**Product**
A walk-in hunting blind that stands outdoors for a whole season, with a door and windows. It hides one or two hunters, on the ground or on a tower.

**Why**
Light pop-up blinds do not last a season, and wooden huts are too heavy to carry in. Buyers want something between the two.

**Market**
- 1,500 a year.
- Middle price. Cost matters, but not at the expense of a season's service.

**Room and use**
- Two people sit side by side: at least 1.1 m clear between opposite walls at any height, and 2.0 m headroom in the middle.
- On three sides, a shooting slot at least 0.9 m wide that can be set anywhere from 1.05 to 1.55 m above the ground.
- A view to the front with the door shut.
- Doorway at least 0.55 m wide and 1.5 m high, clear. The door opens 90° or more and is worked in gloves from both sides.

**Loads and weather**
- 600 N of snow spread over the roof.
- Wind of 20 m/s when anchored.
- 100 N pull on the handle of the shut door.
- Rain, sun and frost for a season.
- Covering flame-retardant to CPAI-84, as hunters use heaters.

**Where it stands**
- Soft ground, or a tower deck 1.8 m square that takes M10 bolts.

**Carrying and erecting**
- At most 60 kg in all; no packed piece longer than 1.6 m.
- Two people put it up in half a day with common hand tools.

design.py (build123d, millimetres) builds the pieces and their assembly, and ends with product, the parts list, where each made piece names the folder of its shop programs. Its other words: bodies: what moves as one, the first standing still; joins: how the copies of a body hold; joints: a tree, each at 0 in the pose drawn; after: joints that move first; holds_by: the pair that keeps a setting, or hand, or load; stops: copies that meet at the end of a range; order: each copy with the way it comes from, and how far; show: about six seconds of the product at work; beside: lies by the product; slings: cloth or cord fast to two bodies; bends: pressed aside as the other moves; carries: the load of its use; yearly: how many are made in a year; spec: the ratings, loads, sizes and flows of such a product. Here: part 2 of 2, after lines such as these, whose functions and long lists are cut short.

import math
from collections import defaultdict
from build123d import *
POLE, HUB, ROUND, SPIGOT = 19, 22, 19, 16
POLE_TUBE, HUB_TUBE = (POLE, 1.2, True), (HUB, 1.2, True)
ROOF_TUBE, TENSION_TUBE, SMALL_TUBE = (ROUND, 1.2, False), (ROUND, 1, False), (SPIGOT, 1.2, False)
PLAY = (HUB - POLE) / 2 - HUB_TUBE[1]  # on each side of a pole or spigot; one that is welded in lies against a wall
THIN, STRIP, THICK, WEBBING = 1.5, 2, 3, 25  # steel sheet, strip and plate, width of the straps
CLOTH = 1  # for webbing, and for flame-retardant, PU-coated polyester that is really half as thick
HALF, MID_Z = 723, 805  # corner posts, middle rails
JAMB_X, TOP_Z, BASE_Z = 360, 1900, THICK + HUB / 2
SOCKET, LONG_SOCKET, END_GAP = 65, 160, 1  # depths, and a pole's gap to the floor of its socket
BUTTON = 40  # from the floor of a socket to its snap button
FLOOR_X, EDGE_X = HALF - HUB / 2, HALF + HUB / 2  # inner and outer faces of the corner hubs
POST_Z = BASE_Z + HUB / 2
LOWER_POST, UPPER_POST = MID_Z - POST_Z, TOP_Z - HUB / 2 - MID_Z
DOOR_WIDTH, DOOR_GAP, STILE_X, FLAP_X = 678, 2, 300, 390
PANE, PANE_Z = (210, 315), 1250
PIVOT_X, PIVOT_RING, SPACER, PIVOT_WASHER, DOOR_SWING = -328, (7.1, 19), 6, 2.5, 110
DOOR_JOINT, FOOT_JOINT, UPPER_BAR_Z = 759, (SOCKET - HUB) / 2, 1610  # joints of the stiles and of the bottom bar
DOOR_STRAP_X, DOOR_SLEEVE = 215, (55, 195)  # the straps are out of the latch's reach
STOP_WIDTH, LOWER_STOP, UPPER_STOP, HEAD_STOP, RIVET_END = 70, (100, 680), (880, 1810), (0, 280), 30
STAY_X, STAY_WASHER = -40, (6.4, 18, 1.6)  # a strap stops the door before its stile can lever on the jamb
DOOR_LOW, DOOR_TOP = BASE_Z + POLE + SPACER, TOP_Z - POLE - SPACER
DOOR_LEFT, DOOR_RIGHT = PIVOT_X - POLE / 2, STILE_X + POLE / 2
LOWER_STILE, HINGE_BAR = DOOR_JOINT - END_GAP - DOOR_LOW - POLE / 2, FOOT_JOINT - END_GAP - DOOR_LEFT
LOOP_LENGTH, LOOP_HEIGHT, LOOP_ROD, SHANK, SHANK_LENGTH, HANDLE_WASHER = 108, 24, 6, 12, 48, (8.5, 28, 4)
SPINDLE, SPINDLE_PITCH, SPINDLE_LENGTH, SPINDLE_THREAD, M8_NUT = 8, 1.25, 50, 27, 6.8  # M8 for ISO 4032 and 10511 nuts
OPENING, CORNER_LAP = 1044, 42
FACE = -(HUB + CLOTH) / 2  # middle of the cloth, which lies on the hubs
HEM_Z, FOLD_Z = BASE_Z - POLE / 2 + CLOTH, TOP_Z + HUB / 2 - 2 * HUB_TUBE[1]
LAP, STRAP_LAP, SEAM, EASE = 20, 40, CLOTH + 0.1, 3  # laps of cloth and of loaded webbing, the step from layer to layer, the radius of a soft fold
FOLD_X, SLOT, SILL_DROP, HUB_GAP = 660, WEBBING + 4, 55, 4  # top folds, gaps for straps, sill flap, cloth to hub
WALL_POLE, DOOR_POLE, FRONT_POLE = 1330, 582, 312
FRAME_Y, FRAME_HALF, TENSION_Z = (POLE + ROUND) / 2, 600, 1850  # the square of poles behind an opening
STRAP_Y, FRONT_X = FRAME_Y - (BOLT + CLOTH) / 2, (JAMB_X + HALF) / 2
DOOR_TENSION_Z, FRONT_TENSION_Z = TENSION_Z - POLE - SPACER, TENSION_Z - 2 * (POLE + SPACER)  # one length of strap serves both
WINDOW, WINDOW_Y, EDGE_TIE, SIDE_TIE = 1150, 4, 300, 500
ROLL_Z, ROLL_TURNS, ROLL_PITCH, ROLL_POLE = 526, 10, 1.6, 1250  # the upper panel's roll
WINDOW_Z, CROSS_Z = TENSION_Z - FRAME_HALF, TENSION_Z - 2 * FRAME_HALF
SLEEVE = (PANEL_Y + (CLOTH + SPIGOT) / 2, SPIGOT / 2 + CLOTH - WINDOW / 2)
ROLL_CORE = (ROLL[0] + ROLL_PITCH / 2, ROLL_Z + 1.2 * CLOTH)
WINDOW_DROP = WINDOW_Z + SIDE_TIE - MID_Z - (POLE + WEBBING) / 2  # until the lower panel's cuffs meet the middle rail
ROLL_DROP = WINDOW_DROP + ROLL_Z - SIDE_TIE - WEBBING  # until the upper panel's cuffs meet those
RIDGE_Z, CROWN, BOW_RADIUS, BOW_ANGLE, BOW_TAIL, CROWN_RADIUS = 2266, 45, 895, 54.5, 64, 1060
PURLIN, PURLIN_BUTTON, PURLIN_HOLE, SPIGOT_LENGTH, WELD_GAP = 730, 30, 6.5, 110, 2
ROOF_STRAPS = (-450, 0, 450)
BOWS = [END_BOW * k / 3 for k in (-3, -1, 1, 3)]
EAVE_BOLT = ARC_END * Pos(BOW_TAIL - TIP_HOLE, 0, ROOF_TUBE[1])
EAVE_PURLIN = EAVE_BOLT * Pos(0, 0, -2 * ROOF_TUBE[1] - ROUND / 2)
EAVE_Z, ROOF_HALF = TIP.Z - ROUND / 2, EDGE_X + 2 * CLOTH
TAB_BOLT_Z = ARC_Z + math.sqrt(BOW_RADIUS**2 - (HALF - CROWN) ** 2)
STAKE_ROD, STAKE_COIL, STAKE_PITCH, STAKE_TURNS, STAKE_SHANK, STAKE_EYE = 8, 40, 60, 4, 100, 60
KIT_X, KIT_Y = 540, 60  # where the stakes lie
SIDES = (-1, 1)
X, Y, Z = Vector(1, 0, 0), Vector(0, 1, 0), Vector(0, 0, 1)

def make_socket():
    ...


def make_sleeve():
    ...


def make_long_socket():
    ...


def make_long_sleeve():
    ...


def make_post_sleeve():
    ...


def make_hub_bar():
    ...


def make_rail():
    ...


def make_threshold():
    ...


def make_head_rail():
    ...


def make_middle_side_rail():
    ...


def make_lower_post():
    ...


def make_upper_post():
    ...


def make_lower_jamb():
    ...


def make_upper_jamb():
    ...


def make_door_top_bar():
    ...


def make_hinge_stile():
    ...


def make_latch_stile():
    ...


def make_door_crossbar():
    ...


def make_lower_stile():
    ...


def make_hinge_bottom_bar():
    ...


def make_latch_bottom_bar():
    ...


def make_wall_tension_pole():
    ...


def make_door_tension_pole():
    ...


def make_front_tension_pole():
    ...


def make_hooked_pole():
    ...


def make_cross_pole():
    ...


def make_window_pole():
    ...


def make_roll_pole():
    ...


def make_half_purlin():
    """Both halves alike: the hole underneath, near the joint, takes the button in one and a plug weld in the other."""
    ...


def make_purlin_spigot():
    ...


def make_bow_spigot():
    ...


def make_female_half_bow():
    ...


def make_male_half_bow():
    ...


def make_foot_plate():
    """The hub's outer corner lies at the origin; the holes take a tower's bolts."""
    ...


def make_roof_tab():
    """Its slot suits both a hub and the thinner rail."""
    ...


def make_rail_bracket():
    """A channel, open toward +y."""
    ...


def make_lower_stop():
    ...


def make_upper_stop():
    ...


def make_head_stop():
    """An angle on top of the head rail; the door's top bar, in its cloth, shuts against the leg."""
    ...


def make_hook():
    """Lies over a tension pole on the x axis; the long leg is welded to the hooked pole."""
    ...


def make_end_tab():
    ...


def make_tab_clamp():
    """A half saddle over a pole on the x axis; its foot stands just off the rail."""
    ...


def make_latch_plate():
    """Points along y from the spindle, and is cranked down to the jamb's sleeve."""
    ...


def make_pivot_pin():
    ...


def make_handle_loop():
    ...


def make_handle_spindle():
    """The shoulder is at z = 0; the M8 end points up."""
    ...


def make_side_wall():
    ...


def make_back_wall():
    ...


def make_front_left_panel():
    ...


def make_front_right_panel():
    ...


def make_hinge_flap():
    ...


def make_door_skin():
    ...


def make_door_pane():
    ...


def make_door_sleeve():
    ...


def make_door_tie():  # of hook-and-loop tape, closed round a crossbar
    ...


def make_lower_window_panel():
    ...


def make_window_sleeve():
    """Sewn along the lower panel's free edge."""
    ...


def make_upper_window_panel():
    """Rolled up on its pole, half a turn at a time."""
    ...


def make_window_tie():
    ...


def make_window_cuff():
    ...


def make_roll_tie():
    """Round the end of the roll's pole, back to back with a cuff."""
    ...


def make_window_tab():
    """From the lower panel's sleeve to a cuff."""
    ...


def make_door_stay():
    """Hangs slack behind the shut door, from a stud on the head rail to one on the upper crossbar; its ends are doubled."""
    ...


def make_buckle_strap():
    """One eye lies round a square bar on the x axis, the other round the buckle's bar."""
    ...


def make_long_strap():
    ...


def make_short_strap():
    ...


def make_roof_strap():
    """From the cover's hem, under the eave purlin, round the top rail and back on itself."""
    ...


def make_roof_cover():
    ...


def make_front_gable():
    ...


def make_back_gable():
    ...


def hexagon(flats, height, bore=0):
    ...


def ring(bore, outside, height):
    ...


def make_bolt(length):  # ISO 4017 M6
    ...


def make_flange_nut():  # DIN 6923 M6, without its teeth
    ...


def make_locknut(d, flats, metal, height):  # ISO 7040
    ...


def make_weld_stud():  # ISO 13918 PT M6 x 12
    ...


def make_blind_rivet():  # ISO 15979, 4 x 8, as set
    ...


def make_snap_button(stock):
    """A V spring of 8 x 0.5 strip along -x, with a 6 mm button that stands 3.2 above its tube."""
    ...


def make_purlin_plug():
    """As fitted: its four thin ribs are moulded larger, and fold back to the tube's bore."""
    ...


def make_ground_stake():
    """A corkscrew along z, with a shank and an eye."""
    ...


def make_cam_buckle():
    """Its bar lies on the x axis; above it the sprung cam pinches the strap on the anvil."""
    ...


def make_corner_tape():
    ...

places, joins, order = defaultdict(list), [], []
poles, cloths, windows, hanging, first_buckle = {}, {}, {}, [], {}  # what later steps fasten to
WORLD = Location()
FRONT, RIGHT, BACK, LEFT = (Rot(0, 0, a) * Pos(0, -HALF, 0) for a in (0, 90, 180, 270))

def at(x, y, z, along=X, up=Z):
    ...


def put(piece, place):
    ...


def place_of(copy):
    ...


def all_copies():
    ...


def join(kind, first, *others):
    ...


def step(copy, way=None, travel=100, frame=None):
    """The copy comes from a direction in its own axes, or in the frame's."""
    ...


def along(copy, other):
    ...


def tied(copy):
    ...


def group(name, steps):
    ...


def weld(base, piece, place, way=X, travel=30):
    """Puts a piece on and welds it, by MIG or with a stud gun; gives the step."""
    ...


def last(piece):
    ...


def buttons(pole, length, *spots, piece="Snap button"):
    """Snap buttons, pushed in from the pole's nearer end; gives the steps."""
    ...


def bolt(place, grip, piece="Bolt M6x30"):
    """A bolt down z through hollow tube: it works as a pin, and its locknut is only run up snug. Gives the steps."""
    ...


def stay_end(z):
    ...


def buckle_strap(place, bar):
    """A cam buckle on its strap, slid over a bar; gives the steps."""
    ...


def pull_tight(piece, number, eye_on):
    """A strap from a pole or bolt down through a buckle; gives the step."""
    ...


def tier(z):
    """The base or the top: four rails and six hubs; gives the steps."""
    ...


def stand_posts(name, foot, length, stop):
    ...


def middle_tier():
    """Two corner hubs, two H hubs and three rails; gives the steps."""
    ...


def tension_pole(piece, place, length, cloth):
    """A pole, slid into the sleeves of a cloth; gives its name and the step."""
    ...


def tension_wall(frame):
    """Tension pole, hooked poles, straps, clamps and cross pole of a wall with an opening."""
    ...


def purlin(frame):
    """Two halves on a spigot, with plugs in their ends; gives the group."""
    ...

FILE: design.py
def roof_frame():
    """Four bows on three purlins; gives the steps."""
    steps = [step(purlin(Pos(0, 0, RIDGE_Z - ROUND)))]
    for y in BOWS:
        male = put("Male half bow", Pos(0, y, 0) * Rot(0, 0, 180))
        bow = [step(male), weld(male, "Bow spigot", Pos(-SPIGOT_LENGTH / 2, y, RIDGE_Z - PLAY), X, 60), step(put("Female half bow", Pos(0, y, 0)), X, 80)]
        steps += [step(group("bow", bow), Z, 60, WORLD)] + bolt(Pos(0, y, RIDGE_Z + ROUND / 2), 2 * ROUND, "Bolt M6x50")
    for side in (WORLD, Rot(0, 0, 180)):
        steps.append(step(purlin(side * EAVE_PURLIN), -Z, 40, side * EAVE_PURLIN))
        for y in BOWS:
            steps += bolt(side * EAVE_BOLT * Pos(0, y, 0), ROUND + 2 * ROOF_TUBE[1])
    return steps

def door():
    """The door in its skin; gives the steps."""
    bar = put("Door top bar", FRONT * Pos(DOOR_LEFT, 0, DOOR_TOP))
    upper = [step(bar)] + [weld(bar, name + " stile", FRONT * at(s * STILE_X, 0, DOOR_JOINT, Z, Y), -X) for s, name in zip(SIDES, ("Hinge", "Latch"))]
    for z in (MID_Z, UPPER_BAR_Z):
        upper.append(weld("Hinge stile-1", "Door crossbar", FRONT * Pos(POLE / 2 - STILE_X, 0, z), Y))
        join("weld", "Latch stile-1", last("Door crossbar"))
    upper.append(weld(last("Door crossbar"), "Weld stud", stay_end(UPPER_BAR_Z), Z))
    upper += [weld(name + " stile-1", "Sleeve", FRONT * at(s * STILE_X, PLAY, DOOR_JOINT + HUB, -Z, Y)) for s, name in zip(SIDES, ("Hinge", "Latch"))]
    halves = []
    for s, name, start in ((-1, "Hinge", DOOR_LEFT), (1, "Latch", FOOT_JOINT)):
        foot = put(name + " bottom bar", FRONT * at(start, 0, DOOR_LOW, X, Y))
        steps = [step(foot), weld(foot, "Lower stile", FRONT * at(s * STILE_X, 0, DOOR_LOW + POLE / 2, Z, Y))]
        steps += [weld(foot, "Sleeve", FRONT * at(FOOT_JOINT + HUB, PLAY, DOOR_LOW, -X, Y))] if s > 0 else buttons(foot, HINGE_BAR, HINGE_BAR + END_GAP - BUTTON)
        steps += buttons(last("Lower stile"), LOWER_STILE, LOWER_STILE + END_GAP - BUTTON)
        steps += [along(put("Door sleeve", FRONT * Pos(s * sum(DOOR_SLEEVE) / 2, 0, DOOR_LOW)), foot)]
        halves.append(group("door half", steps + buckle_strap(FRONT * Pos(s * DOOR_STRAP_X, 0, DOOR_LOW), foot)))
    steps = [step(halves[0]), step(halves[1], X, 80, WORLD), step(group("door top", upper), Z, 80, WORLD)]
    ties = [put("Door tie", FRONT * Pos(0, 0, z)) for z in (MID_Z, UPPER_BAR_Z)]
    skin, pane = put("Door skin", FRONT), put("Door pane", FRONT * Pos(0, 0, PANE_Z))
    join("sew", skin, pane, *ties, "Door sleeve-1", "Door sleeve-2")
    pole, slid = tension_pole("Door tension pole", FRONT * Pos(0, 0, DOOR_TENSION_Z), DOOR_POLE, skin)
    steps += [tied(skin), step(pane, Y, 5), *map(tied, ties), slid]
    return steps + [pull_tight("Long strap", k, pole) for k in (-2, -1)]


def hang_door():
    """The door is lifted onto its pin, bolted to the head rail and given its stay; gives the copies that swing."""
    def pivot(z):
        return FRONT * Pos(PIVOT_X, 0, z)

    order.append(step(put("Pivot spacer", pivot(BASE_Z + POLE / 2)), Z, 20))
    before = all_copies()
    order.append({"put": [group("door", door())], "path": [[0, 0, SPACER - 0.5], [0, -150, 0]]})
    leaf = [copy for copy in all_copies() if copy not in before]
    under_bar = pivot(DOOR_TOP - POLE / 2 - 0.2) * Rot(180, 0, 0)  # the locknut is left just slack
    order.extend([step(put("Pivot spacer", pivot(DOOR_TOP + POLE / 2)), Y, 40), step(put("Bolt M6x55", pivot(TOP_Z + POLE / 2)), Z, 60),
                  step(put("Pivot washer", under_bar), Z, 15), step(put("Locknut M6", under_bar * Pos(0, 0, PIVOT_WASHER)), Z, 15)])
    order.append(tied(put("Door stay", FRONT * Pos(STAY_X, 0, 0))))
    for z in (TOP_Z, UPPER_BAR_Z):
        seat = stay_end(z) * Pos(0, 0, CLOTH + SEAM)
        order.extend([step(put("Stay washer", seat), Z, 11), step(put("Locknut M6", seat * Pos(0, 0, STAY_WASHER[2])), Z, 9)])
    return leaf + [last("Stay washer"), last("Locknut M6")]


def handle():
    """The plain nut sets the washers' friction; the locknut clamps the latch plate on it. Gives the steps."""
    face = POLE / 2 + HANDLE_WASHER[2]
    outside, inside = (FRONT * at(STILE_X, s * face, MID_Z, Z, Y) for s in SIDES)
    spindle = put("Handle spindle", outside)
    loop = weld(spindle, "Handle loop", outside * Pos(0, 0, LOOP_ROD / 2 - SHANK_LENGTH) * Rot(0, 0, 90), -Z)
    grip = group("handle", [step(spindle), loop, step(put("Handle washer", outside), Z, 60)])
    stack = (("Handle washer", -HANDLE_WASHER[2]), ("Nut M8", 0), ("Latch plate", M8_NUT), ("Locknut M8", M8_NUT + THICK))
    return [step(grip, -Y, 70, WORLD)] + [step(put(piece, inside * Pos(0, 0, z)), Z, 40) for piece, z in stack]


def tension_front():
    for k, s in enumerate(SIDES):
        pole, slid = tension_pole("Front tension pole", FRONT * Pos(s * FRONT_X, 0, FRONT_TENSION_Z), FRONT_POLE, cloths[FRONT][k])
        order.extend([slid, pull_tight("Long strap", first_buckle[FRONT] + k, pole)])
    join("sew", cloths[FRONT][0], put("Hinge flap", FRONT))
    order.append(step("Hinge flap-1", -Y, 20))


def close_corners():
    """The front and back panels lap over the side walls on hook-and-loop tape, whose halves are sewn to them."""
    for side, s, lap in ((RIGHT, -1, cloths[FRONT][1]), (RIGHT, 1, cloths[BACK][0]), (LEFT, -1, cloths[BACK][0]), (LEFT, 1, cloths[FRONT][0])):
        tape = put("Corner tape", side * Pos(s * (EDGE_X - CORNER_LAP + SLOT / 2), FACE - CLOTH, HEM_Z))
        join("sew", tape, cloths[side][0], lap)
        order.append(tied(tape))


def roof():
    order.append(step(group("roof", roof_frame()), Z, 80, WORLD))
    for s, y in [(s, y) for s in SIDES for y in BOWS]:
        out = math.copysign(1, y)
        order.extend(bolt(at(s * HALF, y + out * (ROUND / 2 + THICK), TAB_BOLT_Z, X, out * Y), ROUND + THICK))


def cover_roof():
    cover = put("Roof cover", WORLD)
    order.append(tied(cover))
    for piece, frame in (("Front gable", FRONT), ("Back gable", BACK)):
        end = put(piece, frame * Pos(0, HALF - ROOF_HALF, 0))
        join("sew", end, cover, *cloths[frame])
        order.append(step(end, -Y, 20))
    for frame in (RIGHT, LEFT):
        for x in ROOF_STRAPS:
            join("tie", sewn_on(cover, "Roof strap", frame * Pos(x, 0, 0)), poles[TOP_Z, frame])


def catch_buttons():
    """Each snap button also catches in the hole of the socket over it."""
    catches = {"Socket": [BUTTON], "Long socket": [BUTTON], "Sleeve": [HUB + BUTTON], "Long sleeve": [HUB + BUTTON], "Post sleeve": [SOCKET - BUTTON, SOCKET + BUTTON]}
    for copy in all_copies():
        for x in catches.get(copy.rpartition("-")[0], []):
            hole = (place_of(copy) * Pos(x, 0, 0)).position
            join("snap", copy, *[f"Snap button-{k + 1}" for k, clip in enumerate(places["Snap button"]) if (clip.position - hole).length < 1])


def window_panel(piece, middle, bar):
    """A panel, with its fast edge tied to a bar."""
    panel = put(piece, middle)
    order.append(tied(panel))
    for s in SIDES:
        join("tie", bar, sewn_on(panel, "Window tie", middle * Pos(s * EDGE_TIE, 0, 0)))
    return panel


def pole_in(cloth, piece, length, centre):
    pole = put(piece, place_of(cloth) * Pos(-length / 2, *centre))
    order.append(along(pole, cloth))
    return pole


def sewn_on(cloth, piece, place):
    tie = put(piece, place)
    join("sew", cloth, tie)
    order.append(tied(tie))
    return tie


def window(name, frame):
    """The lower panel is drawn right up, and the upper one rolled up behind it; cuffs on the hooked poles hold each at any height."""
    middle = frame * Pos(0, FRAME_Y, WINDOW_Z)
    lower = middle * Rot(180, 0, 0)
    panel = window_panel("Lower window panel", lower, poles["cross", frame])
    sleeve = sewn_on(panel, "Window sleeve", lower)
    pole = pole_in(sleeve, "Window pole", WINDOW, SLEEVE)
    ends = [lower * Pos(0, 0, -SIDE_TIE) * Rot(0, turn, 0) for turn in (180, 0)]
    tabs = [sewn_on(sleeve, "Window tab", end) for end in ends]
    cuffs = [sewn_on(tab, "Window cuff", end * Pos(FRAME_HALF, 0, 0)) for tab, end in zip(tabs, ends)]
    windows[f"{name} lower panel"] = panel, [pole, sleeve, *tabs, *cuffs], {"range": [0, WINDOW_DROP], "holds_by": [cuffs[0], poles[-1, frame]]}

    panel = window_panel("Upper window panel", middle, poles["tension", frame])
    pole = pole_in(panel, "Roll pole", ROLL_POLE, ROLL_CORE)
    ties = [put("Roll tie", middle * at(s * FRAME_HALF, *ROLL_CORE, Z, X)) for s in SIDES]
    join("tie", pole, *ties)
    order.extend(map(tied, ties))
    cuffs = [sewn_on(tie, "Window cuff", middle * Pos(s * FRAME_HALF, 0, ROLL_Z)) for s, tie in zip(SIDES, ties)]
    windows[f"{name} upper panel"] = panel, [pole, *ties, *cuffs], {"range": [0, ROLL_DROP], "holds_by": [cuffs[0], poles[-1, frame]],
                                                                    "after": {f"{name} lower panel": WINDOW_DROP}}


def lay_out_kit():
    """Shown loose: on site, before the walls go up, a stake is screwed in inside each corner, and strapped to the middle rail above it."""
    for sx, sy in [(sx, sy) for sx in SIDES for sy in SIDES]:
        order.append(step(put("Ground stake", at(sx * KIT_X, sy * KIT_Y, (STAKE_COIL + STAKE_ROD) / 2, -Z, sy * Y)), Z, 60, WORLD))
        order.append(step(put("Anchor strap", Pos(sx * (KIT_X - 2 * STAKE_COIL), sy * KIT_Y, 0)), Z, 60))


order.append(step(group("base", tier(BASE_Z)), Z, 80, WORLD))
stand_posts("Lower", POST_Z, LOWER_POST, LOWER_STOP)
order.append(step(group("middle", middle_tier()), Z, 80, WORLD))
stand_posts("Upper", MID_Z, UPPER_POST, UPPER_STOP)
order.append(step(group("top", tier(TOP_Z)), Z, 80, WORLD))
for wall_frame in (RIGHT, LEFT, BACK):
    tension_wall(wall_frame)
tension_front()
close_corners()
roof()
cover_roof()
swinging = hang_door()
order.extend(handle())
window("right", RIGHT)
window("left", LEFT)
window("back", BACK)
lay_out_kit()
catch_buttons()


def copies(piece, shape):
    return [place * shape for place in places[piece]]


if __name__ == "__main__":
    assembly = Compound(children=[
        *copies("Socket", make_socket()),  # Socket
        *copies("Sleeve", make_sleeve()),  # Sleeve
        *copies("Long socket", make_long_socket()),  # Long socket
        *copies("Long sleeve", make_long_sleeve()),  # Long sleeve
        *copies("Post sleeve", make_post_sleeve()),  # Post sleeve
        *copies("Hub bar", make_hub_bar()),  # Hub bar
        *copies("Rail", make_rail()),  # Rail
        *copies("Threshold", make_threshold()),  # Threshold
        *copies("Head rail", make_head_rail()),  # Head rail
        *copies("Middle side rail", make_middle_side_rail()),  # Middle side rail
        *copies("Lower post", make_lower_post()),  # Lower post
        *copies("Upper post", make_upper_post()),  # Upper post
        *copies("Lower jamb", make_lower_jamb()),  # Lower jamb
        *copies("Upper jamb", make_upper_jamb()),  # Upper jamb
        *copies("Door top bar", make_door_top_bar()),  # Door top bar
        *copies("Hinge stile", make_hinge_stile()),  # Hinge stile
        *copies("Latch stile", make_latch_stile()),  # Latch stile
        *copies("Door crossbar", make_door_crossbar()),  # Door crossbar
        *copies("Lower stile", make_lower_stile()),  # Lower stile
        *copies("Hinge bottom bar", make_hinge_bottom_bar()),  # Hinge bottom bar
        *copies("Latch bottom bar", make_latch_bottom_bar()),  # Latch bottom bar

        *copies("Wall tension pole", make_wall_tension_pole()),  # Wall tension pole
        *copies("Door tension pole", make_door_tension_pole()),  # Door tension pole
        *copies("Front tension pole", make_front_tension_pole()),  # Front tension pole
        *copies("Hooked pole", make_hooked_pole()),  # Hooked pole
        *copies("Cross pole", make_cross_pole()),  # Cross pole
        *copies("Window pole", make_window_pole()),  # Window pole
        *copies("Roll pole", make_roll_pole()),  # Roll pole

        *copies("Half purlin", make_half_purlin()),  # Half purlin
        *copies("Purlin spigot", make_purlin_spigot()),  # Purlin spigot
        *copies("Bow spigot", make_bow_spigot()),  # Bow spigot
        *copies("Female half bow", make_female_half_bow()),  # Female half bow
        *copies("Male half bow", make_male_half_bow()),  # Male half bow
        *copies("Foot plate", make_foot_plate()),  # Foot plate
        *copies("Roof tab", make_roof_tab()),  # Roof tab
        *copies("Rail bracket", make_rail_bracket()),  # Rail bracket
        *copies("Lower stop", make_lower_stop()),  # Lower stop
        *copies("Upper stop", make_upper_stop()),  # Upper stop
        *copies("Head stop", make_head_stop()),  # Head stop
        *copies("Hook", make_hook()),  # Hook
        *copies("End tab", make_end_tab()),  # End tab
        *copies("Tab clamp", make_tab_clamp()),  # Tab clamp
        *copies("Latch plate", make_latch_plate()),  # Latch plate
        *copies("Pivot pin", make_pivot_pin()),  # Pivot pin
        *copies("Handle loop", make_handle_loop()),  # Handle loop
        *copies("Handle spindle", make_handle_spindle()),  # Handle spindle
        *copies("Side wall", make_side_wall()),  # Side wall
        *copies("Back wall", make_back_wall()),  # Back wall
        *copies("Front left panel", make_front_left_panel()),  # Front left panel
        *copies("Front right panel", make_front_right_panel()),  # Front right panel
        *copies("Hinge flap", make_hinge_flap()),  # Hinge flap
        *copies("Door skin", make_door_skin()),  # Door skin
        *copies("Door sleeve", make_door_sleeve()),  # Door sleeve
        *copies("Lower window panel", make_lower_window_panel()),  # Lower window panel
        *copies("Window sleeve", make_window_sleeve()),  # Window sleeve
        *copies("Upper window panel", make_upper_window_panel()),  # Upper window panel
        *copies("Roof cover", make_roof_cover()),  # Roof cover
        *copies("Front gable", make_front_gable()),  # Front gable
        *copies("Back gable", make_back_gable()),  # Back gable
        *copies("Door tie", make_door_tie()),  # Door tie
        *copies("Window tie", make_window_tie()),  # Window tie
        *copies("Window cuff", make_window_cuff()),  # Window cuff
        *copies("Window tab", make_window_tab()),  # Window tab
        *copies("Door stay", make_door_stay()),  # Door stay
        *copies("Roll tie", make_roll_tie()),  # Roll tie
        *copies("Buckle strap", make_buckle_strap()),  # Buckle strap
        *copies("Long strap", make_long_strap()),  # Long strap
        *copies("Short strap", make_short_strap()),  # Short strap
        *copies("Roof strap", make_roof_strap()),  # Roof strap
        *copies("Door pane", make_door_pane()),  # Door pane
        *copies("Flange nut", make_flange_nut()),  # Flange nut
        *copies("Weld stud", make_weld_stud()),  # Weld stud
        *copies("Blind rivet", make_blind_rivet()),  # Blind rivet
        *copies("Purlin plug", make_purlin_plug()),  # Purlin plug
        *copies("Cam buckle", make_cam_buckle()),  # Cam buckle
        *copies("Corner tape", make_corner_tape()),  # Corner tape
        *copies("Bolt M6x30", make_bolt(30)),  # Bolt M6x30
        *copies("Bolt M6x50", make_bolt(50)),  # Bolt M6x50
        *copies("Bolt M6x55", make_bolt(55)),  # Bolt M6x55
        *copies("Nut M8", hexagon(13, M8_NUT, SPINDLE)),  # Nut M8
        *copies("Locknut M8", make_locknut(SPINDLE, 13, M8_NUT, 9.2)),  # Locknut M8
        *copies("Locknut M6", make_locknut(6, 10, 5.2, 7)),  # Locknut M6
        *copies("Snap button", make_snap_button(POLE_TUBE)),  # Snap button
        *copies("Purlin button", make_snap_button(SMALL_TUBE)),  # Purlin button
        *copies("Pivot spacer", ring(*PIVOT_RING, SPACER)),  # Pivot spacer
        *copies("Pivot washer", ring(*PIVOT_RING, PIVOT_WASHER)),  # Pivot washer
        *copies("Handle washer", ring(*HANDLE_WASHER)),  # Handle washer
        *copies("Stay washer", ring(*STAY_WASHER)),  # Stay washer
        *copies("Ground stake", make_ground_stake()),  # Ground stake
        *copies("Anchor strap", ring(20, 50, WEBBING)),  # Anchor strap
    ])

LOADED = ["Socket", "Sleeve", "Long socket", "Long sleeve", "Post sleeve", "Hub bar", "Rail", "Threshold", "Head rail", "Middle side rail", "Lower post",
          "Upper post", "Lower jamb", "Upper jamb", "Door top bar", "Hinge stile", "Latch stile", "Door crossbar", "Lower stile", "Hinge bottom bar",
          "Latch bottom bar", "Wall tension pole", "Door tension pole", "Front tension pole", "Hooked pole", "Cross pole", "Window pole", "Roll pole",
          "Half purlin", "Purlin spigot", "Bow spigot", "Female half bow", "Male half bow", "Latch plate", "Pivot pin", "Handle loop"]
SHEET = ["Foot plate", "Roof tab", "Rail bracket", "Lower stop", "Upper stop", "Head stop", "Hook", "End tab", "Tab clamp"]
SKINS = ["Side wall", "Back wall", "Front left panel", "Front right panel", "Hinge flap", "Door skin", "Door sleeve", "Lower window panel", "Upper window panel",
         "Window sleeve", "Roof cover", "Front gable", "Back gable"]
STRAPS = ["Door tie", "Door stay", "Window tie", "Window cuff", "Window tab", "Roll tie", "Buckle strap", "Long strap", "Short strap", "Roof strap"]


def made(names, material, finish):
    return {name: {"folder": name.lower().replace(" ", "_"), "material": material, "finish": finish} for name in names}


def bought(name, material, finish, grams, **more):
    return {"bought": name, "material": material, "finish": finish, "grams": grams, **more}


def thread(male, d, pitch, start, end):
    return [{"male": male, "d": d, "pitch": pitch, "from": [0, 0, start], "to": [0, 0, end]}]


product = {
    "name": "Permanent hunting ground blind",
    "yearly": 1500,
    "pieces": {
        **made(LOADED, "structural steel S355", "black paint"),
        **made(SHEET, "mild steel S235", "black paint"),
        **made(SKINS, "fabric", "#6b7050 fabric"),
        **made(STRAPS, "fabric", "black fabric"),
        **made(["Door pane"], "PVC", "clear"),
        "Handle spindle": {"folder": "handle_spindle", "material": "structural steel S355", "finish": "black paint",
                           "threads": thread(True, SPINDLE, SPINDLE_PITCH, SPINDLE_LENGTH - SPINDLE_THREAD, SPINDLE_LENGTH)},
        **{f"Bolt M6x{length}": {"bought": f"ISO4017 M6x{length}"} for length in (30, 50, 55)},
        "Nut M8": {"bought": "ISO4032 M8"},
        "Locknut M8": {"bought": "ISO7040 M8"},
        "Locknut M6": {"bought": "ISO7040 M6"},
        "Flange nut": bought("serrated flange nut M6, class 8, zinc plated, DIN 6923", "steel, class 8", "zinc steel", 3.8, threads=thread(False, 6, 1, 0, 6)),
        "Weld stud": bought("weld stud M6 x 12, ISO 13918 PT, steel 4.8, copper plated", "mild steel S235", "copper plated steel", 2.4, threads=thread(True, 6, 1, 1.5, 12)),
        "Blind rivet": bought("steel blind rivet 4 x 8, dome, ISO 15979, grip 2.5 to 4.5", "mild steel", "zinc steel", 1.3, set=True),
        "Snap button": bought("tube snap button 6 mm, single, spring clip for 19 mm square tube", "spring steel", "zinc steel", 3.7, flexible=True),
        "Purlin button": bought("tube snap button 6 mm, single, spring clip for 16 mm tube", "spring steel", "zinc steel", 3.5, flexible=True),
        "Purlin plug": bought("ribbed tube end plug for tube dia. 19 x 1-2", "polyethylene", "black plastic", 1.5),
        "Pivot spacer": bought("nylon spacer 7.1 x 19 x 6", "PA6", "black plastic", 1.7),
        "Pivot washer": bought("nylon washer 7.1 x 19 x 2.5", "PA6", "black plastic", 0.7),
        "Handle washer": bought("nylon washer 8.5 x 28 x 4", "PA6", "black plastic", 2.5),
        "Stay washer": bought("large washer ISO7093 M6, 18 x 1.6", "mild steel", "zinc steel", 2.8),
        "Ground stake": bought("corkscrew ground stake 8 x 400", "mild steel", "zinc steel", 330),
        "Anchor strap": bought("tie-down strap 25 x 1500 with two D-rings, rolled up", "fabric", "black fabric", 45),
        "Cam buckle": bought("cam buckle, a sprung die-cast clip for 25 mm webbing", "zinc", "black paint", 45),
        "Corner tape": bought("hook-and-loop tape 25 mm, mated pair", "fabric", "black fabric", 30),
    },
    "bodies": {"frame": [], "door": swinging + ["Handle washer-1", "Handle washer-2"],
               "handle": ["Handle spindle-1", "Handle loop-1", "Nut M8-1", "Latch plate-1", "Locknut M8-1"],
               **{name: moving for name, (_, moving, _) in windows.items()}},
    "slings": [["Door stay-1", "frame", "door"]] + [[panel, "frame", name] for name, (panel, _, _) in windows.items()],
    "beside": [copy for copy in all_copies() if copy.startswith(("Ground stake", "Anchor strap"))],
    "joins": joins,
    "joints": [
        {"name": "door", "type": "hinge", "on": "frame", "moves": "door", "at": [PIVOT_X, -HALF, MID_Z], "axis": [0, 0, -1],
         "range": [0, DOOR_SWING], "after": {"handle": 90}},
        {"name": "handle", "type": "hinge", "on": "door", "moves": "handle", "at": [STILE_X, -HALF, MID_Z], "axis": [0, -1, 0],
         "holds_by": ["Handle washer-2", "Nut M8-1"]},
        *[{"name": name, "type": "slide", "on": "frame", "moves": name, "at": list(place_of(moving[0]).position), "axis": [0, 0, -1], **words}
          for name, (_, moving, words) in windows.items()],
    ],
    "stops": [{"joint": "door", "at": 0, "between": ["Latch stile-1", "Upper stop-1"]}],  # the taut stay ends its swing
    # As the door opens, the corner of its skin, the flap and the gable's edge are pressed aside
    "bends": [["Door skin-1", "Threshold-1"], ["Hinge flap-1", "Door skin-1"], ["Front gable-1", "Door skin-1"]],
    "order": order,
    "carries": [{"on": [f"{half} half bow-{k + 1}" for half in ("Male", "Female") for k in range(len(BOWS))], "newtons": 600}],  # snow
    "spec": {"size": [1630, None, 2280], "grams": 50000,
             "loads": [{"on": "Handle loop-1", "newtons": 100, "way": [0, -1, 0]}, {"joint": "handle", "newton_metres": 2}]},
    "show": [{"move": {"handle": 90}, "seconds": 0.8}, {"move": {"door": 100}, "seconds": 1.4}, {"move": {"door": 0}, "seconds": 1.4},
             {"move": {"handle": 0}, "seconds": 0.6}, {"move": {name: 650 if "lower" in name else 400 for name in windows}, "seconds": 1.4},
             {"move": dict.fromkeys(windows, 0), "seconds": 1}],
}
